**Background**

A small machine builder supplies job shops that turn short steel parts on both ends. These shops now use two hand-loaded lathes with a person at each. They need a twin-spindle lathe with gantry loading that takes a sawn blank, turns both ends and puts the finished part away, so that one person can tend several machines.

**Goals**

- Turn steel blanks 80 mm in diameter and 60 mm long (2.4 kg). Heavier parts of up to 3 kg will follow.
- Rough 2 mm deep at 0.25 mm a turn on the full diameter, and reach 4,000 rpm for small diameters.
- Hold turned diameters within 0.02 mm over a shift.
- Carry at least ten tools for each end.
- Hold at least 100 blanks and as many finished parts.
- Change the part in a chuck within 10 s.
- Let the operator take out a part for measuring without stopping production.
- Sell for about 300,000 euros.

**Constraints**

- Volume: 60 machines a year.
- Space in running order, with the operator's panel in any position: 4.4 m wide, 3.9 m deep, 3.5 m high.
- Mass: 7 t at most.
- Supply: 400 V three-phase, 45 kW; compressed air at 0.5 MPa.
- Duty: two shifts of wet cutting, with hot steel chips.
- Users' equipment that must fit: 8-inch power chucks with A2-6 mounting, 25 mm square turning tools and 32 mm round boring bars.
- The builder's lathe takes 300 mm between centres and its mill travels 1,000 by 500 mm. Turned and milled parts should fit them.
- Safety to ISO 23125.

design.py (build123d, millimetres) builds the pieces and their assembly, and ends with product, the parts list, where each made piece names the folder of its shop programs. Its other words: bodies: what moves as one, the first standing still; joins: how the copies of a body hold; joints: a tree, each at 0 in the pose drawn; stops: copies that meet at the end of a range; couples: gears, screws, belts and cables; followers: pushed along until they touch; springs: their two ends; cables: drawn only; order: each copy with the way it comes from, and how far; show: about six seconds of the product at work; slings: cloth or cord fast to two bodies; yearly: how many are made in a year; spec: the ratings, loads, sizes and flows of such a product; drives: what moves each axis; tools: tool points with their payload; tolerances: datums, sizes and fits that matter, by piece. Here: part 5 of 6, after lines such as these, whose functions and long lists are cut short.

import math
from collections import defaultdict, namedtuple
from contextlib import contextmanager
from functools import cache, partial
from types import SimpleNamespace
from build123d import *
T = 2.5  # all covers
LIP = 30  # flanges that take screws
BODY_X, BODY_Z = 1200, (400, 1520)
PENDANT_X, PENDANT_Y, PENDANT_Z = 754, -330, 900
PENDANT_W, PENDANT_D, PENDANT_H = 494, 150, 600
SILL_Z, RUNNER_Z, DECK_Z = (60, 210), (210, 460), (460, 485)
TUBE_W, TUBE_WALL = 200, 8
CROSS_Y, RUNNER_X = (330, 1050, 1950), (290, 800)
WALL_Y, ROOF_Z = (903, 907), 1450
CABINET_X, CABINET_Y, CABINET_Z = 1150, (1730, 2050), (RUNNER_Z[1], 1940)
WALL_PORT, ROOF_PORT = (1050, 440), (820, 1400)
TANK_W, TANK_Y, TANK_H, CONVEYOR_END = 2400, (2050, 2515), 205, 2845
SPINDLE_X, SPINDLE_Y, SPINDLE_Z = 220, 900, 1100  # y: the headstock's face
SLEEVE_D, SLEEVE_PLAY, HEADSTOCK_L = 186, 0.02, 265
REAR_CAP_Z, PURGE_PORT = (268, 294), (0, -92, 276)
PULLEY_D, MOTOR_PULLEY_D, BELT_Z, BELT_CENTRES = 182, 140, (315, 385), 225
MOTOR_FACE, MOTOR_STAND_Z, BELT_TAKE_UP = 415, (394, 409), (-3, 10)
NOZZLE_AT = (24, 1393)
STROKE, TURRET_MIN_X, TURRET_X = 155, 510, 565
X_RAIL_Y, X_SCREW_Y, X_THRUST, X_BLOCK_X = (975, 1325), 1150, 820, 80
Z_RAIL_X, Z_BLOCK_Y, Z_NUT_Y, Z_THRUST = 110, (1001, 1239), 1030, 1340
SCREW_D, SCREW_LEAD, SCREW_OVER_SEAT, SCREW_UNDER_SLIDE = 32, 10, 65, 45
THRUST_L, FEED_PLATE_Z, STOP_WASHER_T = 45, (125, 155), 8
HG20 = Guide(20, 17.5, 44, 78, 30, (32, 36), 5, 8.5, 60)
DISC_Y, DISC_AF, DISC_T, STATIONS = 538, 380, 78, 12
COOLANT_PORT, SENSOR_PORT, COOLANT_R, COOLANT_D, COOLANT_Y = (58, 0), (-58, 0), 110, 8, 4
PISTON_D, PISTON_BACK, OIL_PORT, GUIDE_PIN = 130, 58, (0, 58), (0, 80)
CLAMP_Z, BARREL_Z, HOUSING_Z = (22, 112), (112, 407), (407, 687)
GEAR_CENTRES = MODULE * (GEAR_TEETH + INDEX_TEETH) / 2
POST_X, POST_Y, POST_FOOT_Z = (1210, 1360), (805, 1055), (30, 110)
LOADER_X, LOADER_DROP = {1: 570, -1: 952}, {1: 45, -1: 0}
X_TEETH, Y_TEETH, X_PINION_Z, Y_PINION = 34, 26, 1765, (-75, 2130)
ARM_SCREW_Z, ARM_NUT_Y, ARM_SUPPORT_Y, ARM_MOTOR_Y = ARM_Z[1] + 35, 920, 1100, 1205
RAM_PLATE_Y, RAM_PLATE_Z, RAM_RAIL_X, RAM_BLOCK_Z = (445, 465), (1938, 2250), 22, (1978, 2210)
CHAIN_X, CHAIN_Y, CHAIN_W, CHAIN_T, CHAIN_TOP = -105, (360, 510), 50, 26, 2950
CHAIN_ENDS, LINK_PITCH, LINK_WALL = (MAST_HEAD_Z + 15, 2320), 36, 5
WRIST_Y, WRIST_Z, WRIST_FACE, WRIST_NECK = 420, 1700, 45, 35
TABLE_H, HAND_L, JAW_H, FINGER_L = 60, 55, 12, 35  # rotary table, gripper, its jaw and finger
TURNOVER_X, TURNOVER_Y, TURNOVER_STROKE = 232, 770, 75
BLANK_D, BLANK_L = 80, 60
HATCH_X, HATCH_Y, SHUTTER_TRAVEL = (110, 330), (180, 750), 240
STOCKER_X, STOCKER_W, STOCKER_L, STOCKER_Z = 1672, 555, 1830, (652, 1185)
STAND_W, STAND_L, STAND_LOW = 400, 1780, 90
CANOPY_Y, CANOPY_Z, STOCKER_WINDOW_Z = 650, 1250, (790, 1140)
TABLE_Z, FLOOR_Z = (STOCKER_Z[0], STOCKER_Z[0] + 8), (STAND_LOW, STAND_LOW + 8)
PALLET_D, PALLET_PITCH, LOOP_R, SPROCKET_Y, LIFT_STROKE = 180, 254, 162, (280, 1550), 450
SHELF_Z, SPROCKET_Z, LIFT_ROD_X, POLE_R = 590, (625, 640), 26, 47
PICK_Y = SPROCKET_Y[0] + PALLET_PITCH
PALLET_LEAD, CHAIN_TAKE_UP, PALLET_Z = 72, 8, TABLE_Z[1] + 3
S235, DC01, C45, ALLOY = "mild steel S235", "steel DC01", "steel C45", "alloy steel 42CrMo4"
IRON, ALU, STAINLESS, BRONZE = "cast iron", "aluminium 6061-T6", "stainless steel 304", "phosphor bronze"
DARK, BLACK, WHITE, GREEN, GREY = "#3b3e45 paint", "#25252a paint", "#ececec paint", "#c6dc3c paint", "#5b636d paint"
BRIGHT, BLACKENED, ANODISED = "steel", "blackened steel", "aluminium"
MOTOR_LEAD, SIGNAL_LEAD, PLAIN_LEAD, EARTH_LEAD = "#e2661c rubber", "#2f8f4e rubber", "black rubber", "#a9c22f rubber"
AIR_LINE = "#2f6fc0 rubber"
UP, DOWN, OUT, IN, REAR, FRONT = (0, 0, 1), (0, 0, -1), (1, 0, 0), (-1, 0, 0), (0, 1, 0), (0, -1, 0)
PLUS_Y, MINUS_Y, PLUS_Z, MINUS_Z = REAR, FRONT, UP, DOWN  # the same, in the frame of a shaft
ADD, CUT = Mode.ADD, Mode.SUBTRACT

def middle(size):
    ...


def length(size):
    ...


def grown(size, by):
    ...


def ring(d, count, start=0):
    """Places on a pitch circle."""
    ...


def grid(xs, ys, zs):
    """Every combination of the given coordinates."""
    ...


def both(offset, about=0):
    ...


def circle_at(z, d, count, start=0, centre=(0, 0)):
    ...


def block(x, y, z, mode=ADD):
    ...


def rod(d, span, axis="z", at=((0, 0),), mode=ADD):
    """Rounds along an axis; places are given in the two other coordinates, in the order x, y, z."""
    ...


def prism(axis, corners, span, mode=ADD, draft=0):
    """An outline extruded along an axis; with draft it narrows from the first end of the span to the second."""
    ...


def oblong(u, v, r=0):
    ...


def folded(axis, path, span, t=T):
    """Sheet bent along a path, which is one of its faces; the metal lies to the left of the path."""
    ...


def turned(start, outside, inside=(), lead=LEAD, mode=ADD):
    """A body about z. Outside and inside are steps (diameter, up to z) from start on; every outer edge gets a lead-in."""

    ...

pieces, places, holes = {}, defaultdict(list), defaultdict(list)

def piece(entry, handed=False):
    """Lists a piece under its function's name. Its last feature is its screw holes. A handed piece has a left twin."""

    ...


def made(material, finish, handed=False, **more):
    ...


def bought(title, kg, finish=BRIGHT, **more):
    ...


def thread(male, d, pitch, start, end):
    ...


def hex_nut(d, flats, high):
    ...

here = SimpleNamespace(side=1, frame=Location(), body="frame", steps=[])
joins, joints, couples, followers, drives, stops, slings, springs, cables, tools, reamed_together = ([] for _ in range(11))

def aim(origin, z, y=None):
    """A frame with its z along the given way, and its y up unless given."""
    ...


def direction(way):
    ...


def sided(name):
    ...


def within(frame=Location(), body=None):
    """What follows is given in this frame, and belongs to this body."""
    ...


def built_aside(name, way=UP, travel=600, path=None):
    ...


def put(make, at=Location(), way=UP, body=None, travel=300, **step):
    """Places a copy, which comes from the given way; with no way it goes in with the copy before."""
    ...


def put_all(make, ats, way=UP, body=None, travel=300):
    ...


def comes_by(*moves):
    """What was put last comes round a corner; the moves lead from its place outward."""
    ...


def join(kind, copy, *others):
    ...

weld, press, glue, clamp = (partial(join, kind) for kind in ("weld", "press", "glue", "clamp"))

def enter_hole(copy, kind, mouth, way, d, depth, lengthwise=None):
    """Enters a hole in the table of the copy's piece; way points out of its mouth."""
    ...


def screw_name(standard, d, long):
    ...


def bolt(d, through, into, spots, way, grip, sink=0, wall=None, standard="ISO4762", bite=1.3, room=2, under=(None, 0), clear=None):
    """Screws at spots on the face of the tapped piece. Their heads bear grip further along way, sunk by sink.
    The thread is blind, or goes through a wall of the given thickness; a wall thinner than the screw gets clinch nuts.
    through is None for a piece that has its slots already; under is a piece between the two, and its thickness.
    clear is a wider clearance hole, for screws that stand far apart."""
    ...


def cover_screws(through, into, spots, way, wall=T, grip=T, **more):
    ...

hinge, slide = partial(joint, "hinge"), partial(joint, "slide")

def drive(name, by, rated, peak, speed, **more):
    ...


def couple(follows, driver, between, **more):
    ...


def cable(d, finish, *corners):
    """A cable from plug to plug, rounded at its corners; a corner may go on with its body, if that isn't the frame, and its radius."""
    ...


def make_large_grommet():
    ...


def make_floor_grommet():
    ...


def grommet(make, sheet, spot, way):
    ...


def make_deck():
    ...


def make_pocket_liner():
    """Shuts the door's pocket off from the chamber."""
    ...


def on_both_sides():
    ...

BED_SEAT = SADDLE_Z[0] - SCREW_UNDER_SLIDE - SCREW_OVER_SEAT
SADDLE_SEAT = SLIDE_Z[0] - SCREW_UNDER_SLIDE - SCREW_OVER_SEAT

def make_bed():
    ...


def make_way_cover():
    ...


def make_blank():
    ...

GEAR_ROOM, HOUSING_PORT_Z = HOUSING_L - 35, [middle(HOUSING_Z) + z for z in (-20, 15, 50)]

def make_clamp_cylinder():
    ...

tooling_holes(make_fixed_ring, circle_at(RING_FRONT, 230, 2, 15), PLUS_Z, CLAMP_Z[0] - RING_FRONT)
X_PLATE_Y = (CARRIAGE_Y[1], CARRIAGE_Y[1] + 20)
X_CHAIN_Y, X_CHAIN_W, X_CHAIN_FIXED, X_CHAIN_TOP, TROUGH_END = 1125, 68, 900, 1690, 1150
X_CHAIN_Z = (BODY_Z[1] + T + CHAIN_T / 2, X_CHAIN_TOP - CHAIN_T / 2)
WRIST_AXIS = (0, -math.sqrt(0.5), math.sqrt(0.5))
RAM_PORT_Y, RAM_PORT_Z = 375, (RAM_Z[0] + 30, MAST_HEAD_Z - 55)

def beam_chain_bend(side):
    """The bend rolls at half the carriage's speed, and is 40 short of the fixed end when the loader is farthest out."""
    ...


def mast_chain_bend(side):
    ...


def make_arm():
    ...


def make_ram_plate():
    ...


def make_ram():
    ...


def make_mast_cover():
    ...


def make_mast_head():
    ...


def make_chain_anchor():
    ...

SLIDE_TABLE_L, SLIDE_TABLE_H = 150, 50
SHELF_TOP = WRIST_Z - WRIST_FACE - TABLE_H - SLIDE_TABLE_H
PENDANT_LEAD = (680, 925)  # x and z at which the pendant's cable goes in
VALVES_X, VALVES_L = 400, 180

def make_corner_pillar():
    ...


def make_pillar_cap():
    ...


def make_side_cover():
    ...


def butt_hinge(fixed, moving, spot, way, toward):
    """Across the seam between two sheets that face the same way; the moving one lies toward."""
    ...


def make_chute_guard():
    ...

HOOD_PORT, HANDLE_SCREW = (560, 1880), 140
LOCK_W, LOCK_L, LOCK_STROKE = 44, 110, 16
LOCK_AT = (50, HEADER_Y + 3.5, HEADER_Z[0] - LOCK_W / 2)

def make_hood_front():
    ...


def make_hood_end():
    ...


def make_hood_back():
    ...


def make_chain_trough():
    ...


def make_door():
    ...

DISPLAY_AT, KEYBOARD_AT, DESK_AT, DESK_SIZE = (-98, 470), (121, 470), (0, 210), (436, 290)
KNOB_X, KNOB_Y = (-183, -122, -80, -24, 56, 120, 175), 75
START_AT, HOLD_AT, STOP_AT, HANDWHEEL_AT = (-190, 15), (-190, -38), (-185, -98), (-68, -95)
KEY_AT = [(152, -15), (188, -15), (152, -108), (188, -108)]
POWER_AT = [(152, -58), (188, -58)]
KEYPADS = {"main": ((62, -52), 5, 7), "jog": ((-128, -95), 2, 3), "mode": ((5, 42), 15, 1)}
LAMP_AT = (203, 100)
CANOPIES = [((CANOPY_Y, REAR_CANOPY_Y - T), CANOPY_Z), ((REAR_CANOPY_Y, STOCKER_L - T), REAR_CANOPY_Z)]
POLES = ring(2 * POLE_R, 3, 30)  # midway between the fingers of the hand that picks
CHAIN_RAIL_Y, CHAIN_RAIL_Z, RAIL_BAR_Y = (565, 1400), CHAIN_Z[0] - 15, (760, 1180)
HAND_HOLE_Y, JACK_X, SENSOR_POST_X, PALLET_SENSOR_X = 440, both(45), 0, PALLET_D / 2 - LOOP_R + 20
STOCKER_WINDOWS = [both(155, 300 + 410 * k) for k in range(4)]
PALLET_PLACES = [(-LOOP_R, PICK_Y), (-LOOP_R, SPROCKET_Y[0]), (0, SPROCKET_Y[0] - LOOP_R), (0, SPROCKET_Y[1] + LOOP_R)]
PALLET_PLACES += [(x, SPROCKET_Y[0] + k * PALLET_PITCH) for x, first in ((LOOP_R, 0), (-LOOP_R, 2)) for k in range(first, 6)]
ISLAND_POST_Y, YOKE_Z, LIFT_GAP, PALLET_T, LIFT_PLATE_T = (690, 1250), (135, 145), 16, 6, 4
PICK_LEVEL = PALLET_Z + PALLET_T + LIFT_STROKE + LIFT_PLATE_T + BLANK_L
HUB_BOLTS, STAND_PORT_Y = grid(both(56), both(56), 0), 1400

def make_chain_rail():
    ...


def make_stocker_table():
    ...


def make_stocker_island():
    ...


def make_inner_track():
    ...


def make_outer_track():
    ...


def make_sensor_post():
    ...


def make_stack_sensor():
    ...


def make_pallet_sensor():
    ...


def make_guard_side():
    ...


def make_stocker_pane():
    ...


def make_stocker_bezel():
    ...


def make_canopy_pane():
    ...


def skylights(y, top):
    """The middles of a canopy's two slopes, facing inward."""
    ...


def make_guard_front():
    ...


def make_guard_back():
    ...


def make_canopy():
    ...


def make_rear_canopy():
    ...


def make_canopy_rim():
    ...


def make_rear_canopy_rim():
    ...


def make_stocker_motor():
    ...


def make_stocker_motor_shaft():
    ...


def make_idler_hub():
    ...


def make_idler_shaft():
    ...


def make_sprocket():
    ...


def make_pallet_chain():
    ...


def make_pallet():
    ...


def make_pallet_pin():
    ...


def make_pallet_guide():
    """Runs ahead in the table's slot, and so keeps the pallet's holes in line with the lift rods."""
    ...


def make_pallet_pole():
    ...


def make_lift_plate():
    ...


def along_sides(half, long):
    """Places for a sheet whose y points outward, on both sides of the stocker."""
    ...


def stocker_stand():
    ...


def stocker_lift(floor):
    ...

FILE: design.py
def stocker_loop(floor, bars, lugs):
    wheels = []
    units = (make_idler_hub, make_idler_shaft), (make_stocker_motor, make_stocker_motor_shaft)
    for y, name, makes in zip(SPROCKET_Y, ("stocker idler", "stocker"), units):
        with within(aim((0, y, SHELF_Z - 8), DOWN)):
            unit = put(makes[0], path=[direction((0, 0, 70)), [0, math.copysign(175, middle(SPROCKET_Y) - y), 0], [0, 0, 600]]), put(makes[1], way=None, body=name)
            bolt(8, None, unit[0], HUB_BOLTS, MINUS_Z, 8, wall=12)
        wheels.append(put(make_sprocket, Pos(0, y, 0), body=name))
        press(wheels[-1], unit[1])  # on a key, with the set screw of its hub
        hinge(name, "frame", (0, y, SHELF_Z - 30), UP)
    stocker_lift(floor)
    for x in both(LOOP_R):
        runway = put(make_chain_rail, Pos(x, 0, 0))
        for bar, y in zip(bars, RAIL_BAR_Y):
            bolt(6, runway, bar, [(x, y, CHAIN_RAIL_Z)], UP, 7, 8, 10)
    chain = put(make_pallet_chain, in_place="wound")  # closed with its link
    for lug, x in zip(lugs, JACK_X):
        enter_hole(lug, "tapped", (x, SPROCKET_Y[0] + 90, SHELF_Z - 16), REAR, 8, 15)
        put(screw_name("ISO4762", 8, 35), aim((x, SPROCKET_Y[0] + 70 + 35, SHELF_Z - 16), REAR), REAR, travel=180)
    couple("stocker idler", "stocker", wheels, belt=chain)
    drive("stocker", unit, 250, 400, 60, brake=True)


def stocker_island():
    """The lift runs only while a pallet stands over its rods, and stops when the top of the stack reaches the pick level."""
    with built_aside("island"), within(Pos(0, PICK_Y, 0)):
        island, post = put(make_stocker_island, Pos(0, -PICK_Y, 0)), put(make_sensor_post, Pos(SENSOR_POST_X, 0, 0))
        bolt(6, island, post, grid(SENSOR_POST_X, both(11), TABLE_Z[1]), DOWN, length(TABLE_Z), bite=2)
        with within(aim((SENSOR_POST_X - 10, 0, PICK_LEVEL - 8), IN)):
            bolt(4, put(make_stack_sensor), post, grid(both(10), -20, 0), PLUS_Z, 8, 6, bite=2)
        with within(Pos(PALLET_SENSOR_X, 0, TABLE_Z[1])):
            bolt(4, put(make_pallet_sensor), island, grid(both(8), 0, 0), UP, 8, 4, wall=length(TABLE_Z))
    return island


def stocker_guard(table):
    with built_aside("stocker guard", travel=700):
        back = put(make_guard_back)
        sides = put_all(make_guard_side, along_sides(STOCKER_W / 2, STOCKER_L))
        behind, windows = back, []
        for make, make_rim, size in zip((make_rear_canopy, make_canopy), (make_rear_canopy_rim, make_canopy_rim), CANOPIES[::-1]):
            roof, rim = put(make), put(make_rim)
            weld(roof, rim, behind, *sides)
            behind = rim
            windows += [(make_canopy_pane, roof, at * Pos(0, 0, T)) for at in skylights(*size)]
        front = put(make_guard_front, way=FRONT)
        for side, way in zip(sides, (IN, OUT)):
            weld(side, front, back)
            ats = [aim((way[0] * (T - STOCKER_W / 2), middle(y), middle(STOCKER_WINDOW_Z)), way) for y in STOCKER_WINDOWS]
            weld(side, *put_all(make_stocker_bezel, [at * Pos(0, 0, -2 * T) for at in ats], tuple(-Vector(way))))
            windows += [(make_stocker_pane, side, at) for at in ats]
        for make, sheet, at in windows:  # glazed after welding and coating
            with within(at):
                glue(put(make, travel=100), sheet)
    for side, x in zip(sides, both(STOCKER_W / 2 - 14)[::-1]):
        cover_screws(table, side, grid(x, (100, STOCKER_L / 2, STOCKER_L - 100), TABLE_Z[1]), DOWN, grip=length(TABLE_Z))


def pallet_place(x, y):
    heading = 0 if x < 0 else 180 if x > 0 else 90 if y < PICK_Y else 270
    on_bend = x == 0 or y == SPROCKET_Y[x > 0]
    return Pos(x, y, PALLET_Z) * Rot(0, 0, heading + on_bend * math.degrees(math.asin(PALLET_LEAD / 2 / LOOP_R)))


def welded_pallet(number, at):
    with within(at), built_aside(f"pallet {number}"):
        pallet = put(make_pallet)
        weld(pallet, put(make_pallet_pin), put(make_pallet_guide, Pos(0, -PALLET_LEAD), None), *put_all(make_pallet_pole, [Pos(*spot) for spot in POLES], None))
    return pallet


def stocker(foot):
    with built_aside("stocker", OUT, 900), within(Pos(STOCKER_X, 0, 0)):
        floor, sides, posts, bars, lugs = stocker_stand()
        stocker_loop(floor, bars, lugs)
        table, island = put(make_stocker_table), stocker_island()
        tracks = put(make_outer_track), put(make_inner_track, travel=600)
        for track, plate in zip(tracks, (table, island)):
            glue(track, plate)
        for side, x in zip(sides, both(STAND_W / 2 + 17)[::-1]):
            cover_screws(side, table, grid(x, (60, STAND_L / 2, STAND_L - 60), TABLE_Z[0]), DOWN, length(TABLE_Z), clear=6)
        for post, y in zip(posts, ISLAND_POST_Y):
            bolt(12, island, post, [(0, y, TABLE_Z[0])], UP, length(TABLE_Z))
        ats = [pallet_place(*spot) for spot in PALLET_PLACES]
        pallets = [welded_pallet(k + 1, at) for k, at in enumerate(ats)]
        plates = put_all(make_lift_plate, [at * Pos(0, 0, PALLET_T) for at in ats[1:]], travel=600)
        for pallet in pallets:
            join("rests", pallet, *tracks)
        for plate, pallet in zip(plates, pallets[1:]):
            join("rests", plate, pallet)
        with within(ats[0] * Pos(0, 0, PALLET_T), "stack"):
            below = put(make_lift_plate, travel=600)
            followers.append({"joint": sided("stack"), "between": [below, f"Lift rod-{len(places['Lift rod'])}"], "toward": -1})
            for k in range(2):
                blank = put(make_blank, Pos(0, 0, LIFT_PLATE_T + k * BLANK_L), travel=600)
                join("rests", blank, below)
                below = blank
        stocker_guard(table)
    x = STOCKER_X - STAND_W / 2
    tie = put(make_docking_angle, Pos(x, 570, 0) * Rot(0, 0, 90), FRONT)
    bolt(8, tie, foot, grid(POST_X[1] - 30, both(35, 570), POST_FOOT_Z[1]), UP, 6, wall=TUBE_WALL)
    cover_screws(tie, sides[1], grid(x, (530, 570, 610), YOKE_Z[0] - 6), IN, grip=6)


@made(S235, DARK)
def make_docking_angle():
    with BuildPart() as angle:
        folded("x", [(0, 150), (0, POST_FOOT_Z[1]), (170, POST_FOOT_Z[1])], 120, 6)
    return angle.part


# ---------------------------------------------------------------- conveyor, tank and fluid units

SERVICE_AT, SERVICE_BOLTS = (680, 1555, DECK_Z[1]), grid(both(245), both(110), 0)
PUMP_X, DRAIN_Y, CONVEYOR_MOTOR = 700, (2085, 2115), (CONVEYOR_END - 95, 950)


@bought("hinged-belt chip conveyor, 300 wide, with 0.2 kW gear motor", 185, DARK)
def make_chip_conveyor():
    low, end = SILL_Z[1], CONVEYOR_END
    with BuildPart() as casing:
        prism("x", [(170, low), (2170, low, 120), (2425, 800), (end - 230, 800), (end - 210, 740), (end, 740), (end, 1060, 60), (2330, 1060, 60),
                    (2075, 395, 40), (170, 395)], 350)
        block(310, (190, 870), (low + 110, 395), CUT)
        block(310, (290, 370), (low + 6, 395), CUT)
        block(310, (end - 190, end - 10), (740, 900), CUT)  # chips fall into a bin behind the tank
        block(250, DRAIN_Y, (low, low + 40), CUT)  # coolant drains into the tank
        rod(14, 310, "x", [(400 + 63 * k, low + 110) for k in range(8)])  # the belt's hinges
        rod(130, (175, 400), "x", [CONVEYOR_MOTOR])
    return casing.part


@made(DC01, DARK)
def make_coolant_tank():
    y0, y1 = TANK_Y
    with BuildPart() as sheet:
        folded("x", [(y0 + LIP, TANK_H), (y0, TANK_H), (y0, 0), (y1, 0), (y1, TANK_H), (y1 - LIP, TANK_H)], TANK_W)
    return sheet.part


@made(DC01, DARK)
def make_tank_end():
    with BuildPart() as sheet:
        block(T, TANK_Y, (0, TANK_H))
    return sheet.part


@made(DC01, DARK)
def make_tank_lid():
    with BuildPart() as sheet:
        prism("z", oblong(1000, grown(TANK_Y, -3), 5), (TANK_H, TANK_H + T))
        rod(115, (TANK_H, TANK_H + T), at=[(0, middle(TANK_Y))], mode=CUT)
    return sheet.part


@made(STAINLESS, "stainless steel")
def make_tank_screen():
    z = (TANK_H, TANK_H + T)
    with BuildPart() as sheet:
        prism("z", oblong(398, grown(TANK_Y, -3), 5), z)
        with Locations((0, DRAIN_Y[0] + 60, TANK_H)), GridLocations(12, 0, 23, 1):
            Box(3, 120, 4 * T, mode=CUT)
    return sheet.part


@bought("immersion coolant pump 0.55 kW, 400 V", 14, GREY)
def make_coolant_pump():
    with BuildPart() as pump:
        turned(-185, [(110, -130), (60, 0), (170, 8), (90, 60), (130, 260)], lead=3)
    return pump.part


NOZZLE = "coolant nozzle with bulkhead fitting M16 x 1.5 and its nut"


@bought(NOZZLE, 0.15, threads=[thread(True, 16, 1.5, 0, -22)])
def make_coolant_nozzle():
    with BuildPart() as nozzle:
        turned(-40, [(12, -22), (16, 8), (12, 190), (20, 212)])
        prism("z", ring(25.4, 6), (0, 8))
        rod(8, (-32, 0), "y", [(0, 201)])
        rod(8, (-40, 205), mode=CUT)
        rod(5, (-32, 0), "y", [(0, 201)], CUT)
    return nozzle.part


@bought(NOZZLE, 0.03, threads=[thread(False, 16, 1.5, 0, 16)])
def make_nozzle_nut():
    with BuildPart() as nut:
        hex_nut(16, 22, 16)
    return nut.part


@bought("hydraulic power unit, 30 l, 1.5 kW inverter pump, 35 bar, with accumulator, detented valves, pilot check valves and pressure switches", 75, GREY)
def make_hydraulic_unit():
    with BuildPart() as unit:
        block(520, 280, (0, 6))
        prism("z", oblong(460, 280, 12), (6, 240))
        rod(130, (-220, 40), "x", [(-50, 240)])
        block((80, 220), (-100, 100), (240, 300))
        with Locations((-60, 80, 280)):
            Sphere(50)  # accumulator
    return unit.part


@bought("lubricator and air service unit with shut-off valve and sealing-air regulator, 24 V", 14, ANODISED)
def make_service_unit():
    with BuildPart() as unit:
        block(520, 280, (0, 6))
        rod(130, (6, 240), at=[(-140, 0)])
        rod(55, (6, 200), at=[(-10, -60), (-10, 60)])
        block((60, 220), 120, (6, 80))
    return unit.part


def fluid_units(base):
    for s in on_both_sides():
        with within(Pos(*SERVICE_AT)):
            bolt(10, put(make_service_unit if s > 0 else make_hydraulic_unit), base.deck[s], SERVICE_BOLTS, UP, 6, wall=25)
        x, z = NOZZLE_AT  # under the cowl; it washes the chuck's jaws, and the tools are fed through the turret
        put(make_coolant_nozzle, aim((x, WALL_Y[0], z), FRONT, (x - SPINDLE_X - BLANK_D / 2, 0, z - SPINDLE_Z)), FRONT)
        put(make_nozzle_nut, aim((x, WALL_Y[1], z), REAR), REAR)


def chip_conveyor(base):
    conveyor = put(make_chip_conveyor, way=REAR, travel=2000)
    bolt(8, conveyor, base.crosses[0], grid(both(100), CROSS_Y[0], SILL_Z[1]), UP, 6, wall=TUBE_WALL)


def coolant(base):
    with built_aside("coolant tank", REAR):
        tank = put(make_coolant_tank)
        for s in (1, -1):
            weld(tank, put(make_tank_end, Pos(s * (TANK_W + T) / 2, 0, 0), (s, 0, 0)))
        cover_screws(put(make_tank_screen), tank, grid(both(188), grown(TANK_Y, -18), TANK_H), UP)
    for _ in on_both_sides():
        bolt(8, tank, base.crosses[-1], [(PUMP_X, TANK_Y[0], 180)], REAR, T, wall=TUBE_WALL, room=60)
        with within(Pos(PUMP_X, 0, 0)):
            lid = put(make_tank_lid, path=[[0, 0, 10], [0, 600, 0]])
            cover_screws(lid, tank, grid(both(450), grown(TANK_Y, -18), TANK_H), UP)
            pump = put(make_coolant_pump, Pos(0, middle(TANK_Y), TANK_H + T))
            cover_screws(pump, lid, circle_at(TANK_H + T, 150, 4, 45, (0, middle(TANK_Y))), UP, grip=8)


# ---------------------------------------------------------------- electrical cabinet

MOUNT_Y = CABINET_Y[0] + T
DRIVE_Z, DRIVE_H, DRIVE_DEPTH, GEAR_ROW_Z, GEAR_H, GEAR_DEPTH = 1620, 380, 200, 1000, 130, 125
SPINDLE_DRIVE_X, LATHE_DRIVE_X, LOADER_DRIVE_X, STOCKER_DRIVE_X, CONTROL_X = 200, 400, HOOD_PORT[0], 750, 1050
BREAKER_X, CONTACTOR_X, SUPPLY_X, FUSE_X, STARTER_X, EARTH_X = 540, (340, 120), -450, -330, (860, 950), 680
SAFETY_X, RESISTOR_X, STILE_X, GASKET_T, GASKET_W, FILTER_Z = -40, -190, 280, 2, 18, 700
OUTER_STILE_X = CABINET_X - T - 25
LEAF_X, LEAF_Y, LEAF_Z = (STILE_X + 1, CABINET_X), CABINET_Y[1] + GASKET_T, (CABINET_Z[0] + 10, CABINET_Z[1] - 10)
ISOLATOR_AT, FAN_AT = (1960, 1150), (330, middle(CABINET_Y))
FRAME_EARTH, DOOR_EARTH = (RUNNER_X[1] - TUBE_W / 2, 1950, 300), (middle(LEAF_X), LEAF_Y, 900)
PORT_Z, LOW_PORT, FLOOR_PORT = 1320, (CONTROL_X, 560), (540, 1800)
BOARD_SIZE, BOARD_T, BOARD_HOLES, BOARD_AT = (160, 80), 2, grid(both(74), both(34), 0), (-700, GEAR_ROW_Z)
CHANNEL_X, TERMINAL_ROW, INLET_AT = [11.5 * k - 61 for k in range(10)], 32, (70, 16)  # on the brake board
CABINET_PORTS = [(s * u, z) for u, z in ((SPINDLE_DRIVE_X, PORT_Z), (LATHE_DRIVE_X, PORT_Z), HOOD_PORT, LOW_PORT) for s in (1, -1)]


@made(DC01, DARK)
def make_cabinet():
    x, (y0, y1) = CABINET_X, CABINET_Y
    with BuildPart() as sheet:
        folded("z", [(-x, y1), (-x, y0), (x, y0), (x, y1)], CABINET_Z)
        rod(80, (y0, y0 + T), "y", CABINET_PORTS, CUT)
        rod(66, (x - T, x), "x", [ISOLATOR_AT], CUT)
    return sheet.part


def cabinet_lid():
    folded("x", [(MOUNT_Y, 0), (CABINET_Y[1], 0), (CABINET_Y[1], LIP)], 2 * (CABINET_X - T))
    for x in both(CABINET_X - T):
        block(both(3, x), both(3, MOUNT_Y), (0, T), CUT)


@made(DC01, DARK)
def make_cabinet_floor():
    with BuildPart() as sheet:
        cabinet_lid()
        rod(100, (0, T), at=[(x, FLOOR_PORT[1]) for x in both(FLOOR_PORT[0])], mode=CUT)
    return sheet.part


@made(DC01, DARK)
def make_cabinet_top():
    with BuildPart() as sheet:
        cabinet_lid()
        rod(140, (0, T), at=[(x, FAN_AT[1]) for x in both(FAN_AT[0])], mode=CUT)
    return sheet.part


@made(DC01, DARK)
def make_cabinet_stile():
    y = CABINET_Y[1]
    with BuildPart() as channel:
        folded("z", [(25, y - 18), (25, y), (-25, y), (-25, y - 18)], grown(CABINET_Z, -LIP))
    return channel.part


@made(DC01, DARK)
def make_cabinet_door():
    x, y = length(LEAF_X) / 2, LEAF_Y
    with BuildPart() as sheet:
        folded("z", [(-x, y + 30), (-x, y), (x, y), (x, y + 30)], LEAF_Z)
        prism("y", oblong(224, both(112, FILTER_Z), 4), (y, y + T), CUT)
    return sheet.part


@made(DC01, DARK)
def make_cabinet_panel():
    with BuildPart() as sheet:
        prism("y", oblong(2 * STILE_X - 2, LEAF_Z, 3), (LEAF_Y, LEAF_Y + T))
    return sheet.part


def gasket(wide):
    with BuildPart() as strip:  # squeezed from 3
        block(wide, (CABINET_Y[1], LEAF_Y), LEAF_Z)
        block(wide - 2 * GASKET_W, (CABINET_Y[1], LEAF_Y), grown(LEAF_Z, -GASKET_W), CUT)
    return strip.part


@bought("self-adhesive EPDM foam strip 18 x 3, 4600 long", 0.04, "black rubber", material="foam")
def make_door_gasket():
    return gasket(length(LEAF_X) - 8)


@bought("self-adhesive EPDM foam strip 18 x 3, 4000 long", 0.035, "black rubber", material="foam")
def make_panel_gasket():
    return gasket(2 * STILE_X - 10)


@bought("louvred air inlet with filter mat, IP54, 260 x 260", 0.6, "#8b8f94 plastic")
def make_door_filter():
    with BuildPart() as louvre:
        prism("z", oblong(260, 260, 6), (0, 3))
        prism("z", oblong(228, 228, 6), (3, 24))
        with Locations((0, 0, 24)), GridLocations(0, 24, 1, 8):
            Box(200, 10, 24, rotation=(35, 0, 0), mode=CUT)
    return louvre.part


def module(wide, high, deep):
    """A unit for the cabinet's wall, with a lug and a socket at each end."""
    with BuildPart() as unit:
        block(wide, high + 50, (0, 3))
        block(wide, high, (3, deep))
        block(0.6 * wide, high + 24, (deep - 45, deep - 15))
    return unit.part


@bought("regenerative drive supply module 37 kW, 400 V, with brake chopper", 12, "#d9b918 plastic")
def make_drive_supply():
    return module(150, DRIVE_H, DRIVE_DEPTH)


@bought("spindle amplifier 15 kW, 60 A peak, with safe stop and safe standstill monitor", 8, "#d9b918 plastic")
def make_spindle_amplifier():
    return module(150, DRIVE_H, DRIVE_DEPTH)


@bought("three-axis servo amplifier, 3 x 20 A peak", 5, "#d9b918 plastic")
def make_servo_amplifier():
    return module(90, DRIVE_H, DRIVE_DEPTH)


@bought("CNC control unit with I/O and safety bus, 24 V", 4, "#d9b918 plastic")
def make_control_unit():
    return module(120, DRIVE_H, DRIVE_DEPTH)


@bought("safety controller, two channels, with timed relay outputs of 6 A, 24 V", 0.5, "#d9b918 plastic")
def make_safety_controller():
    return module(90, GEAR_H, GEAR_DEPTH)


@bought("braking resistor 12 ohm, 80 kJ, with thermal switch", 3, ANODISED)
def make_braking_resistor():
    return module(140, GEAR_H, GEAR_DEPTH)


@bought("buffered power supply 400 V to 24 V, 20 A", 2, ANODISED)
def make_power_supply():
    return module(90, GEAR_H, GEAR_DEPTH)


@bought("main circuit breaker 400 V, 80 A", 2, "black plastic")
def make_breaker():
    return module(105, GEAR_H, GEAR_DEPTH)

@bought("fuse holder with three fuses 400 V, 6 A", 0.3, "#8b8f94 plastic")
def make_supply_fuse():
    return module(54, GEAR_H, GEAR_DEPTH)


@bought("motor starter 400 V, 1 to 4 A, with circuit breaker and overload trip, coil 24 V", 0.8, "#8b8f94 plastic")
def make_starter():
    return module(45, GEAR_H, GEAR_DEPTH)


@bought("lockable main switch 400 V, 100 A", 0.8, "red plastic")
def make_isolator():
    with BuildPart() as switch:
        block(90, 130, (-90, 0))
        rod(64, (0, 14))
        block(16, 60, (14, 40))
    return switch.part


@bought("earth bar with twelve terminals", 0.25, "brass")
def make_earth_bar():
    with BuildPart() as bar:
        block(20, GEAR_H + 50, (0, 3))
        block(16, GEAR_H, (3, 20))
    return bar.part


@bought("earth ring lug 16 mm2 for M5, toothed", 0.01, "copper")
def make_earth_lug():
    with BuildPart() as lug:
        block(12, (-6, 12), (0, 2))
        block(8, (12, 28), (0, 8))
    return lug.part


@bought("roof fan with filter and guard, 24 V, 20 W, 250 m3/h", 1.2, DARK)
def make_cabinet_fan():
    with BuildPart() as fan:
        prism("z", oblong(200, 200, 6), (0, 3))
        prism("z", oblong(170, 170, 20), (3, 45))
    return fan.part


def earth(sheet, spot, way, wall):
    cover_screws(put(make_earth_lug, aim(spot, way), way, travel=20), sheet, [spot], way, wall, 2)


@bought("contactor 400 V, 95 A, coil 24 V", 1.6, "#8b8f94 plastic")
def make_contactor():
    return module(85, GEAR_H, GEAR_DEPTH)


@bought("line reactor and filter 400 V, 80 A", 60, "#8b8f94 paint")
def make_line_reactor():
    with BuildPart() as reactor:
        block(340, 220, (0, 6))
        block(290, 90, (6, 300))
        for x in (-100, 0, 100):
            prism("z", oblong(both(46, x), 170, 25), (60, 245))
    return reactor.part


@made("FR4", "green plastic")
def make_brake_board():
    with BuildPart() as board:
        block(*BOARD_SIZE, (0, BOARD_T))
    return board.part


@piece({"bought": "STANDOFF M3x12"})
def make_standoff():
    with BuildPart() as standoff:
        turned(0, [(4.2, 12)], [(3, 12)], 0)
    return standoff.part


def from_stile(x):
    return min((x - stile for stile in both(STILE_X) + both(OUTER_STILE_X)), key=abs)


def cabinet(base):
    earth(base.runners[1][1], FRAME_EARTH, IN, 10)
    with built_aside("cabinet", travel=1600):
        shell, floor = put(make_cabinet), put(make_cabinet_floor, Pos(0, 0, CABINET_Z[0]), REAR)
        top = put(make_cabinet_top, Pos(0, 0, CABINET_Z[1]) * Rot(0, 180, 0), REAR)
        weld(shell, floor, top)
        stiles = {s: put_all(make_cabinet_stile, [Pos(s * x, 0, 0) for x in (STILE_X, OUTER_STILE_X)], REAR) for s in (1, -1)}
        for stile in stiles[1] + stiles[-1]:
            weld(stile, floor, top)
        for x, z in CABINET_PORTS:
            grommet(make_large_grommet, shell, (x, CABINET_Y[0], z), FRONT)
        units = [(make_drive_supply, 0, DRIVE_Z, DRIVE_H), (make_breaker, BREAKER_X, GEAR_ROW_Z, GEAR_H), (make_power_supply, SUPPLY_X, GEAR_ROW_Z, GEAR_H)]
        for s in (1, -1):
            units += [(make_spindle_amplifier, s * SPINDLE_DRIVE_X, DRIVE_Z, DRIVE_H), (make_control_unit, s * CONTROL_X, DRIVE_Z, DRIVE_H)]
            units += [(make_servo_amplifier, s * x, DRIVE_Z, DRIVE_H) for x in (LATHE_DRIVE_X, LOADER_DRIVE_X, STOCKER_DRIVE_X)]
            units += [(make_starter, s * x, GEAR_ROW_Z, GEAR_H) for x in STARTER_X]
        units += [(make_contactor, x, GEAR_ROW_Z, GEAR_H) for x in CONTACTOR_X]
        units += [(make_safety_controller, SAFETY_X, GEAR_ROW_Z, GEAR_H), (make_braking_resistor, RESISTOR_X, GEAR_ROW_Z, GEAR_H)]
        units += [(make_supply_fuse, FUSE_X, GEAR_ROW_Z, GEAR_H), (make_earth_bar, EARTH_X, GEAR_ROW_Z, GEAR_H)]
        with within(aim((CABINET_X - T, *ISOLATOR_AT), OUT)):
            bolt(5, shell, put(make_isolator, way=MINUS_Z), grid(both(34), both(54), 0), PLUS_Z, T, standard="ISO7380", bite=2)
        for _ in on_both_sides():
            grommet(make_floor_grommet, floor, (*FLOOR_PORT, CABINET_Z[0] + T), UP)
            with within(Pos(*FAN_AT, CABINET_Z[1])):
                cover_screws(put(make_cabinet_fan), top, grid(both(90), both(90), 0), UP, grip=3)
        for make, x, z, high in sorted(units, key=lambda unit: abs(from_stile(unit[1]))):
            unit = put(make, aim((x, MOUNT_Y, z), REAR), REAR, travel=60)
            if abs(from_stile(x)) < 100:  # it is slid behind the stile
                comes_by((0, 10, 0), (math.copysign(105, from_stile(x)) - from_stile(x), 0, 0), (0, 400, 0))
            cover_screws(unit, shell, grid(x, MOUNT_Y, both(high / 2 + 18, z)), REAR, grip=3)
        with within(Pos(0, middle(CABINET_Y), CABINET_Z[0] + T)):
            cover_screws(put(make_line_reactor, travel=60), floor, grid(both(160), both(95), 0), UP, grip=6, room=40)
        with within(aim((BOARD_AT[0], CABINET_Y[0], BOARD_AT[1]), REAR)):
            for standoff, spot in zip(put_all(make_standoff, [Pos(*p) for p in BOARD_HOLES], MINUS_Z), BOARD_HOLES):
                enter_hole(shell, "clear", spot, MINUS_Z, 4.2, T)
                press(standoff, shell)
            board = put(make_brake_board, Pos(0, 0, 12))
            for x, y, _ in BOARD_HOLES:
                enter_hole(board, "clear", (x, y, 12 + BOARD_T), PLUS_Z, 3.2, BOARD_T)
            put_all(screw_name("ISO4762", 3, 8), [Pos(x, y, 12 + BOARD_T) for x, y, _ in BOARD_HOLES])
    for s in on_both_sides():
        for runner, x in zip(base.runners[s], RUNNER_X):
            bolt(10, floor, runner, grid(x, (1780, 1990), CABINET_Z[0]), UP, T, wall=10, room=40)
    cabinet_doors(shell, (floor, top), stiles)


def cabinet_doors(shell, lids, stiles):
    """They swing clear of conveyor and pumps, and are screwed shut on their gaskets, so that only a tool opens them."""

    def shut(sheet, strip, into, xs, zs):
        cover_screws(sheet, into, grid(xs, CABINET_Y[1], zs), REAR, under=(strip, GASKET_T))

    levels, rows = (640, 1200, 1760), grown(LEAF_Z, -GASKET_W / 2)
    seal, panel = put(make_panel_gasket, way=REAR, travel=20), put(make_cabinet_panel, path=[[0, 15, 0], [0, 0, 1600]])
    for s in on_both_sides():
        shut(panel, seal, stiles[s][0], STILE_X - 13, levels)
        strip = put(make_door_gasket, Pos(middle(LEAF_X), 0, 0), REAR, travel=20)
        with built_aside("cabinet door", REAR, 300):
            leaf = put(make_cabinet_door, Pos(middle(LEAF_X), 0, 0))
            earth(leaf, DOOR_EARTH, FRONT, T)
            with within(aim((middle(LEAF_X), LEAF_Y + T, FILTER_Z), REAR)):
                cover_screws(put(make_door_filter), leaf, grid(both(122), both(122), 0), PLUS_Z, grip=3)
        for z in (640, 1300, 1760):
            butt_hinge(shell, leaf, (CABINET_X, CABINET_Y[1] - 5, z), OUT, REAR)
        shut(leaf, strip, stiles[s][0], STILE_X + 13, levels)
        for lid, z in zip(lids, rows):
            shut(leaf, strip, lid, middle(LEAF_X), z)
            shut(panel, seal, lid, 200, z)


# ---------------------------------------------------------------- cables and hoses

SOCKET_Y, SOCKET_Z = MOUNT_Y + DRIVE_DEPTH - 30, both(DRIVE_H / 2 + 12, DRIVE_Z)
TERMINAL_Y, TERMINAL_Z = MOUNT_Y + GEAR_DEPTH - 30, both(GEAR_H / 2 + 12, GEAR_ROW_Z)
FEED_PLUG, GEARED_PLUG = (FEED_PLATE_Z[1] + 132, 88), (182, 58)  # behind the flange, and above the axis
FLOOR_RUN_Z, ROOF_RUN_Z = 20, BODY_Z[1] + 30
MAINS_D = 26  # 4 x 25 mm2


def from_socket(x, z):
    """The first two corners of a cable that leaves a drive or the control, down or up to z."""
    return (x, SOCKET_Y, SOCKET_Z[z > DRIVE_Z]), (x, SOCKET_Y, z)


def from_starter(k, z):
    return (STARTER_X[k], TERMINAL_Y, TERMINAL_Z[0]), (STARTER_X[k], TERMINAL_Y, z)


def into_plug(x, y, z, above, body="frame"):
    """The last two corners of a cable that drops into a plug."""
    return (x, y, above, body), (x, y, z, body)


def into_turret(port, k, above):
    """Down through the housing's hole k, past the shaft and along the barrel to a port of the clamp cylinder."""
    x, y, z = TURRET_X - port[0], DISC_Y + HOUSING_PORT_Z[k], SPINDLE_Z + port[1]
    aside = [(TURRET_X, y, SPINDLE_Z + 105)] * bool(port[0])
    return [(*corner, "slide Z") for corner in ((TURRET_X, y, above), *aside, (x, y, z), (x, DISC_Y + 147, z))]


def lathe_cables():
    box_y, box_top = SPINDLE_Y + MOTOR_FACE + 270, SPINDLE_Z - BELT_CENTRES + 45
    for d, finish, hand in ((16, MOTOR_LEAD, 1), (7, SIGNAL_LEAD, -1)):
        x = SPINDLE_DRIVE_X + 20 * hand
        cable(d, finish, *from_socket(x, PORT_Z), (x, box_y, PORT_Z), *into_plug(SPINDLE_X + 113 * hand, box_y, box_top, PORT_Z - 130))
    x, z, head_y = SPINDLE_DRIVE_X, PORT_Z + 20, SPINDLE_Y + HEADSTOCK_L + 19
    cable(5, SIGNAL_LEAD, *from_socket(x, z), (x, head_y + 80, z), *into_plug(SPINDLE_X, head_y, SPINDLE_Z + 116, z))
    x, y, high = LATHE_DRIVE_X, CABINET_Y[0] - 60, PORT_Z + 130
    cable(12, MOTOR_LEAD, *from_socket(x + 18, PORT_Z), (x + 18, y, PORT_Z), (x + 18, y, high), (X_THRUST + FEED_PLUG[0], y, high),
          *into_plug(X_THRUST + FEED_PLUG[0], X_SCREW_Y, BED_SEAT + SCREW_OVER_SEAT + FEED_PLUG[1], high))
    cable(12, MOTOR_LEAD, *from_socket(x - 18, PORT_Z), (x - 18, y, PORT_Z), (x - 18, y, SPINDLE_Z),
          *into_plug(TURRET_X, Z_THRUST + FEED_PLUG[0], SADDLE_SEAT + SCREW_OVER_SEAT + FEED_PLUG[1], SPINDLE_Z, "slide X"))
    plug = TURRET_X, DISC_Y + HOUSING_Z[1] + 20 + GEARED_PLUG[0], SPINDLE_Z + GEAR_CENTRES + GEARED_PLUG[1]
    cable(10, MOTOR_LEAD, *from_socket(x, PORT_Z), (x, y - 40, PORT_Z), (x, y - 40, high - 30), *into_plug(*plug, high - 30, "slide Z"))
    cable(5, SIGNAL_LEAD, *from_socket(CONTROL_X - 28, PORT_Z - 20), (x, SOCKET_Y, PORT_Z - 20), (x, y - 70, PORT_Z - 20), (x, y - 70, high - 55),
          *into_turret(SENSOR_PORT, 2, high - 55))


def loader_cables():
    at, drop, feed_y = LOADER_X[here.side], LOADER_DROP[here.side], ROOF_PORT[1] - 45
    (low, high), turn = X_CHAIN_Z, length(X_CHAIN_Z) / 2

    def through_chain(lane):
        """Along the trough, and through the beam's chain to the carriage's lug."""
        x, y, bend = TROUGH_END + 60 - lane, X_CHAIN_Y + lane, beam_chain_bend(here.side) - turn
        return [(x, feed_y - lane, low), (x, y, low), (bend, y, low, "frame", turn), (bend, y, high, "loader X", turn), (at + 100, y, high, "loader X")]

    riser, run = at + 100, ARM_SCREW_Z + 35
    plug_y, plug_z = RAM_PLATE_Y[1] + GEARED_PLUG[0], Y_PINION[1] + GEARED_PLUG[1] - 10
    to_motors = {
        21: into_plug(at, X_PLATE_Y[1] + GEARED_PLUG[0], X_PINION_Z + GEARED_PLUG[1], HOOD_PORT[1], "loader X"),
        7: [(x, ARM_MOTOR_Y + 95, run, "loader Z") for x in (riser, at + 12)],
        -7: [(at + x, plug_y, z, "loader Z") for x, z in ((30, run), (30, plug_z), (Y_PINION[0] + 15, plug_z))],
    }
    for lane, way in to_motors.items():
        x, y = LOADER_DRIVE_X + 7 - lane, feed_y - lane
        cable(10, MOTOR_LEAD, *from_socket(x, HOOD_PORT[1]), (x, y, HOOD_PORT[1]), (x, y, low), *through_chain(lane),
              (riser, X_CHAIN_Y + lane, way[0][2], "loader X"), *way)

    def on_ram(*corners):
        return [(at + x, y, z - drop, "loader Y") for x, y, z in corners]

    foot, arch = RAM_PLATE_Z[1] + 20, length(CHAIN_Y) / 2
    top, table = mast_chain_bend(here.side) + arch, Vector(0, WRIST_Y, WRIST_Z) + Vector(WRIST_AXIS) * (WRIST_NECK + TABLE_H - 23)
    anchor = CHAIN_X, CHAIN_Y[0], CHAIN_ENDS[0]
    cable(10, PLAIN_LEAD, (VALVES_X + VALVES_L / 2, feed_y + 21, low), *through_chain(-21), (riser, X_CHAIN_Y - 21, run - 25, "loader X"),
          *((at + x, CHAIN_Y[1], z, "loader Z") for x, z in ((50, run - 25), (50, foot), (CHAIN_X, foot))),
          (at + CHAIN_X, CHAIN_Y[1], top, "loader Z", arch), (at + CHAIN_X, CHAIN_Y[0], top, "loader Y", arch), *on_ram(anchor))
    cable(10, MOTOR_LEAD, *on_ram(anchor, (CHAIN_X, RAM_PORT_Y, RAM_PORT_Z[1]), (10, RAM_PORT_Y, RAM_PORT_Z[1]), (10, RAM_PORT_Y, RAM_PORT_Z[0]),
                                  (-90, RAM_PORT_Y, RAM_PORT_Z[0]), (-90, table.Y, table.Z), (-40, table.Y, table.Z)))


def valve_lines():
    x, y, z = VALVES_X, ROOF_PORT[1], ROOF_RUN_Z
    port = HOOD_PORT[0], HOOD_PORT[1] + 18
    cable(8, SIGNAL_LEAD, *from_socket(CONTROL_X, port[1]), (port[0], SOCKET_Y, port[1]), (port[0], y, port[1]), *into_plug(x + 10, y, z + 50, port[1]))
    shutter_end, switch_y, table_z = middle(HATCH_X) - HG20.block_l / 2 - 24, LOCK_AT[1] + LOCK_L - 20, SHELF_TOP + SLIDE_TABLE_H + 22
    for lane, finish, *way in (
        (22, AIR_LINE, (22, HATCH_Y[1] + 50, z), (60, HATCH_Y[1] + 50, ROOF_Z + 25), (shutter_end, HATCH_Y[1] + 50, ROOF_Z + 25)),
        (16, AIR_LINE, (16, TURNOVER_Y - 62, z), (TURNOVER_X - 50, TURNOVER_Y - 62, SHELF_TOP + 13), (TURNOVER_X - 50, TURNOVER_Y - 38, SHELF_TOP + 13)),
        (10, AIR_LINE, (10, TURNOVER_Y - 80, z), (10, TURNOVER_Y - 80, table_z), (10, TURNOVER_Y, table_z), (TURNOVER_X - 65, TURNOVER_Y, table_z, "turnover slide")),
        (4, SIGNAL_LEAD, (4, switch_y, z), (4, switch_y, LOCK_AT[2]), (LOCK_AT[0] - LOCK_W / 2, switch_y, LOCK_AT[2])),
    ):
        start, turn_y = x - 90 + 3 * lane, y - 70 - lane
        cable(5, finish, (start, y - 35, z), (start, turn_y, z), (lane, turn_y, z), *way)


def floor_cables():
    (x, y), low, high = FLOOR_PORT, FLOOR_RUN_Z, CABINET_Z[0] + 130

    def through_floor(socket, across, along, z, raised=0, source=from_socket):
        return [*source(socket, high + raised), (x + across, y + along, high + raised), (x + across, y + along, z)]

    cable(7, PLAIN_LEAD, *through_floor(CONTROL_X - 28, 0, -30, low), (x, 500, low), (SPINDLE_X, 260, low), (SPINDLE_X, 175, low))
    for lane, motor in ((-8, [(STOCKER_X, STAND_PORT_Y + 8, 330), (STOCKER_X, SPROCKET_Y[1] - 55, 330)]),
                        (8, [(STOCKER_X, STAND_PORT_Y - 8, 200), (STOCKER_X - 60, 1300, 200), (STOCKER_X - 60, PICK_Y - 137, 200), (STOCKER_X - LOOP_R + 29, PICK_Y - 137, 200)])):
        cable(10, MOTOR_LEAD, *through_floor(STOCKER_DRIVE_X + lane, 22 + lane, -12, low, 30 - lane), (x + 22 + lane, STAND_PORT_Y - lane, low), (STOCKER_X, STAND_PORT_Y - lane, low), *motor)
    u, v, w = STOCKER_X + PALLET_SENSOR_X, HAND_HOLE_Y + 35, TABLE_Z[1] + 6
    cable(5, SIGNAL_LEAD, *through_floor(CONTROL_X + 28, -16, -30, low, 15), (x - 16, STAND_PORT_Y - 25, low), (STOCKER_X + 13, STAND_PORT_Y, low),
          (STOCKER_X + 13, STAND_PORT_Y, 180), (STOCKER_X + 40, 1300, 180), (STOCKER_X + 40, v, 180), (u + 25, v, w + 5), (u, v + 25, w), (u, PICK_Y - 10, w))
    post = STOCKER_X + SENSOR_POST_X - 17
    cable(4, SIGNAL_LEAD, (u + 16, PICK_Y, w), (post, PICK_Y, w), (post, PICK_Y, PICK_LEVEL - 38))
    z = TANK_H + 175
    cable(10, PLAIN_LEAD, *through_floor(0, 28, 12, z, 60, from_starter), (x + 28, middle(TANK_Y), z), (PUMP_X - 65, middle(TANK_Y), z))
    lane, z, unit_y = CONTROL_X - 14, LOW_PORT[1] - 15, SERVICE_AT[1] + 30
    cable(10, PLAIN_LEAD, *from_socket(lane, z), (lane, unit_y, z), (SERVICE_AT[0] + (220 if here.side > 0 else 230), unit_y, z))
    if here.side > 0:
        (motor_y, motor_z), knee = CONVEYOR_MOTOR, 2170
        cable(10, PLAIN_LEAD, *through_floor(1, -28, -10, 420, -40, from_starter), (x - 28, knee, 420), (183, knee, 420), (183, 2400, motor_z), (183, motor_y - 65, motor_z))
    else:
        lane, z, motor_y, motor_z = CONTROL_X + 10, LOW_PORT[1] + 12, SERVICE_AT[1] - 50, SERVICE_AT[2] + 305
        cable(10, PLAIN_LEAD, *from_starter(1, z), (lane, TERMINAL_Y, z), (lane, motor_y, z), (lane, motor_y, motor_z + 60),
              (SERVICE_AT[0] + 200, motor_y, motor_z + 60), (SERVICE_AT[0] + 200, motor_y, motor_z))


def hoses():
    """Oil from the power unit on the left, air from the service unit on the right, coolant from each half's pump."""
    s, (x, y, z) = here.side, SERVICE_AT
    for hand in (1, -1):  # to close the chuck, and to open it
        valve, run, lane = s * (170 - x) - 15, z + 270 - 14 * s + 7 * hand, 28 + 8 * hand
        union = SPINDLE_Y + 550 + 12 * hand, SPINDLE_Z - 80
        cable(12, PLAIN_LEAD, (valve, y + 100, run), (valve, y + 155, run), (lane, y + 155, run), (lane, y + 155, union[1]), (lane, *union), (SPINDLE_X - 30, *union))
    valve, run, riser, high, housing_y = s * (105 - x) + 12, z + 270 + 15 * s, -1000 * s - 20, ROOF_Z + 35, DISC_Y + HOUSING_PORT_Z[0]
    way = [(valve, y + 100, run), (valve, y + 155, run), (riser, y + 155, run), (riser, y + 155, high)] + [(980, y + 155, high)] * (s > 0)
    cable(16, PLAIN_LEAD, *way, (980, housing_y, high), *into_turret(OIL_PORT, 0, high - 40))
    lane, low, (u, w) = 1110, TANK_H + 35, NOZZLE_AT
    cable(16, PLAIN_LEAD, (PUMP_X + 45, middle(TANK_Y), low), (lane, middle(TANK_Y), low), (lane, 1020, low), (lane, 1020, w), (u, 1020, w), (u, WALL_Y[0] + 40, w))
    lane, port_y = lane + 30, DISC_Y + HOUSING_PORT_Z[1]
    cable(14, PLAIN_LEAD, (PUMP_X, middle(TANK_Y) + 45, low), (PUMP_X, middle(TANK_Y) + 120, low), (lane, middle(TANK_Y) + 120, low), (lane, 1070, low),
          (lane, 1070, high - 20), (980, port_y, high - 20), *into_turret(COOLANT_PORT, 1, high - 60))
    if s > 0:  # works air, 0.5 MPa
        cable(12, AIR_LINE, (1025, CABINET_Y[1], 290), (1025, y - 60, 290), (1025, y - 60, z + 130), (x + 17.5, y - 60, z + 130))
    outlet, high = s * (x + 180) + 20, ROOF_Z + 10 * s
    cable(8, AIR_LINE, (outlet, y, z + 80), (outlet, y, high), (*ROOF_PORT, high), (*ROOF_PORT, ROOF_RUN_Z + 15), (VALVES_X + VALVES_L / 2, ROOF_PORT[1], ROOF_RUN_Z + 15))
    high, port_y, port_z = high + 35, SPINDLE_Y + PURGE_PORT[2], SPINDLE_Z + PURGE_PORT[1] - 30  # sealing air for the spindle
    cable(6, AIR_LINE, (outlet, y - 30, z + 80), (outlet, y - 30, high), (60, y - 30, high), (60, port_y, high), (60, port_y, port_z - 40),
          *into_plug(SPINDLE_X, port_y, port_z, port_z - 40))


def pendant_cables():
    def inside(x, y, z):
        return PENDANT_X + x, PENDANT_Y + y, PENDANT_Z + z, "pendant"

    (x, z), (port, low), (display_x, display_z) = PENDANT_LEAD, WALL_PORT, DISPLAY_AT
    cable(10, SIGNAL_LEAD, *from_socket(CONTROL_X, LOW_PORT[1]), (port, 1660, LOW_PORT[1]), (port, 1660, low), (port, 150, low), (x, 150, low),
          (x, 44, low), (x, 44, z), *(inside(x - PENDANT_X, y, w) for y, w in ((95, z - PENDANT_Z), (95, display_z), (55, display_z))))
    devices = [*((u, KNOB_Y) for u in KNOB_X), START_AT, HOLD_AT, STOP_AT, HANDWHEEL_AT, *KEY_AT, *POWER_AT]
    leads = [(u, 35 - T, DESK_AT[1] + w) for u, w in devices] + [(u, -T, DESK_AT[1] + w) for (u, w), _, _ in KEYPADS.values()]
    for k, (u, y, w) in enumerate(sorted([*leads, (KEYBOARD_AT[0], 30, KEYBOARD_AT[1])])):
        start = display_x - 90 + 5 * k
        cable(3, PLAIN_LEAD, inside(start, 55, display_z - 60), inside(start, 80, display_z - 60), inside(u, 80, w), inside(u, y, w))
    cable(5, PLAIN_LEAD, inside(display_x, 55, display_z + 50), inside(display_x, LAMP_AT[1], display_z + 50), inside(*LAMP_AT, display_z + 50), inside(*LAMP_AT, PENDANT_H + 370))


def cabinet_wiring():
    def bridge(d, a, b, y, z, rise):
        cable(d, PLAIN_LEAD, (a, y, z), (a, y, z + rise), (b, y, z + rise), (b, y, z))

    y, (low, high), reactor = TERMINAL_Y, TERMINAL_Z, (middle(CABINET_Y), CABINET_Z[0] + T + 300)
    inlet = FLOOR_PORT[0] - 4, FLOOR_PORT[1] + 25
    switch, (switch_low, switch_high) = (CABINET_X - 45, ISOLATOR_AT[0]), both(65, ISOLATOR_AT[1])
    cable(MAINS_D, PLAIN_LEAD, (inlet[0], CABINET_Y[1], 290), (*inlet, 290), (*inlet, 720), *into_plug(*switch, switch_low, 720))
    cable(MAINS_D, PLAIN_LEAD, (*switch, switch_high), (*switch, switch_high + 90), *into_plug(BREAKER_X, y, high, switch_high + 90))
    bridge(MAINS_D, BREAKER_X - 15, CONTACTOR_X[0], y, low, -100)
    bridge(MAINS_D, *CONTACTOR_X, y, high, 100)
    cable(MAINS_D, PLAIN_LEAD, (CONTACTOR_X[1], y, low), (CONTACTOR_X[1], y, low - 86), *into_plug(-100, reactor[0] - 25, reactor[1], low - 86))
    bar, out, (u, v, w) = MOUNT_Y + 20, MOUNT_Y + 50, FRAME_EARTH
    for z, port, *end in ((-55, (FLOOR_PORT[0] - 28, FLOOR_PORT[1] + 14), 260, (FLOOR_PORT[0] - 28, CABINET_Y[1], 260)),  # the works' earth
                          (-35, (FLOOR_PORT[0] + 18, FLOOR_PORT[1] - 30), w + 110, (u - 4, v, w + 110), (u - 4, v, w + 28))):
        z += GEAR_ROW_Z
        cable(8, EARTH_LEAD, (EARTH_X, bar, z), (EARTH_X, out, z), (*port, z - 200), (*port, end[0]), *end[1:])
    cable(MAINS_D, PLAIN_LEAD, (-30, SOCKET_Y, reactor[1]), (-30, SOCKET_Y, SOCKET_Z[0]))
    bridge(8, BREAKER_X + 22, FUSE_X, y - 10, low, -120)
    bridge(8, FUSE_X, SUPPLY_X, y, high, 60)
    cable(12, PLAIN_LEAD, *from_socket(20, 1250), *into_plug(RESISTOR_X, y, high, 1250))
    bridge(6, SUPPLY_X - 18, SAFETY_X - 18, y + 8, low, -45)
    for k, x in enumerate(CONTACTOR_X):  # one channel to each coil, and its mirror contact back
        bridge(6, SAFETY_X + 14 * k, x - 21, y - 11, high, 150 - 15 * k)
    for s in (1, -1):
        u, v, w = s * DOOR_EARTH[0], DOOR_EARTH[1] - 4, GEAR_ROW_Z + 30 - 15 * s
        cable(6, EARTH_LEAD, (EARTH_X, bar, w), (EARTH_X, v - 30, w), (u, v - 30, w), (u, v, DOOR_EARTH[2] + 65), (u, v, DOOR_EARTH[2] + 28))
        u, v, w = BREAKER_X + 16 + 8 * s, CABINET_Y[1] - 60, s * (STARTER_X[0] - 7)
        cable(8, PLAIN_LEAD, (u, y + 5, low), (u, y + 5, low - 35), (u, v, low - 35), (w, v, high + 50), *into_plug(w, y, high, high + 50))
        for k, x in enumerate(STARTER_X):  # coils
            cable(5, PLAIN_LEAD, *from_socket(s * (CONTROL_X - 7 - 14 * k), 1200 + 15 * k), *into_plug(s * x, y + 10, high, 1200 + 15 * k))
        cable(8, SIGNAL_LEAD, *from_socket(s * (CONTROL_X + 10), 1385), (s * 900, y + 10, 1385), *into_plug(SAFETY_X - 14 + 6 * s, y + 10, high, 1385))
        u, w = s * FAN_AT[0], CABINET_Z[1] - 25
        cable(5, PLAIN_LEAD, *from_socket(s * (CONTROL_X + 20), w), *into_plug(u, FAN_AT[1], CABINET_Z[1], w))
        bridge(8, s * (STARTER_X[0] + 7), s * STARTER_X[1], y, high, 50)
        row = [s * x for x in (0, SPINDLE_DRIVE_X, LATHE_DRIVE_X, LOADER_DRIVE_X, STOCKER_DRIVE_X, CONTROL_X)]
        face = MOUNT_Y + DRIVE_DEPTH
        for a, b in zip(row, row[1:]):  # DC link and servo bus
            cable(10, PLAIN_LEAD, *((x, face + out, DRIVE_Z) for x, out in ((a + 15 * s, 0), (a + 15 * s, 50), (b - 15 * s, 50), (b - 15 * s, 0))))
        x, control = SUPPLY_X + 8 + 8 * s, s * (CONTROL_X + 20)
        cable(6, PLAIN_LEAD, (x, y, low), (x, y, low - 60), (x, face + 40, low - 60), (control, face + 40, low - 60), *from_socket(control, low - 60)[::-1])
    board_y, (x, z) = CABINET_Y[0] + 12 + BOARD_T, BOARD_AT
    u, w = x - INLET_AT[0], z + INLET_AT[1]
    cable(6, PLAIN_LEAD, (SAFETY_X, y, low), (SAFETY_X, y, low - 65), (u, y, low - 65), (u, y, w), (u, board_y, w))
    braked = [LATHE_DRIVE_X + 9, *both(22, LOADER_DRIVE_X), *both(14, STOCKER_DRIVE_X)]
    for k, (u, socket) in enumerate(zip(CHANNEL_X, sorted((s * b for b in braked for s in (1, -1)), reverse=True))):
        for hand in (1, -1):  # the brake's pair, and the amplifier's release contact
            out, level = SOCKET_Y + 60 - 10 * hand, z + 180 + 6 * k
            cable(4, PLAIN_LEAD, (x - u, board_y, z + hand * TERMINAL_ROW), (x - u, out, z + hand * TERMINAL_ROW), (x - u, out, level),
                  (socket, out, level), (socket, SOCKET_Y + 12, level + 60), (socket, SOCKET_Y + 12, SOCKET_Z[0]))


# ---------------------------------------------------------------- left-hand twins


def make_left_deck():
    return mirror(make_deck(), about=Plane.YZ)


def make_left_pocket_liner():
    return mirror(make_pocket_liner(), about=Plane.YZ)


def make_left_bed():
    return mirror(make_bed(), about=Plane.YZ)


def make_left_way_cover():
    return mirror(make_way_cover(), about=Plane.YZ)


def make_left_clamp_cylinder():
    return mirror(make_clamp_cylinder(), about=Plane.YZ)


def make_left_corner_pillar():
    return mirror(make_corner_pillar(), about=Plane.YZ)


def make_left_pillar_cap():
    return mirror(make_pillar_cap(), about=Plane.YZ)


def make_left_side_cover():
    return mirror(make_side_cover(), about=Plane.YZ)


def make_left_chute_guard():
    return mirror(make_chute_guard(), about=Plane.YZ)


def make_left_chain_trough():
    return mirror(make_chain_trough(), about=Plane.YZ)


def make_left_arm():
    return mirror(make_arm(), about=Plane.YZ)


def make_left_ram():
    return mirror(make_ram(), about=Plane.YZ)


def make_left_mast_cover():
    return mirror(make_mast_cover(), about=Plane.YZ)


def make_left_mast_head():
    return mirror(make_mast_head(), about=Plane.YZ)


def make_left_chain_anchor():
    return mirror(make_chain_anchor(), about=Plane.YZ)


def make_left_ram_plate():
    return mirror(make_ram_plate(), about=Plane.YZ)


def make_left_hood_end():
    return mirror(make_hood_end(), about=Plane.YZ)


def make_left_hood_back():
    return mirror(make_hood_back(), about=Plane.YZ)


def make_left_door():
    return mirror(make_door(), about=Plane.YZ)


def make_left_hood_front():
    return mirror(make_hood_front(), about=Plane.YZ)
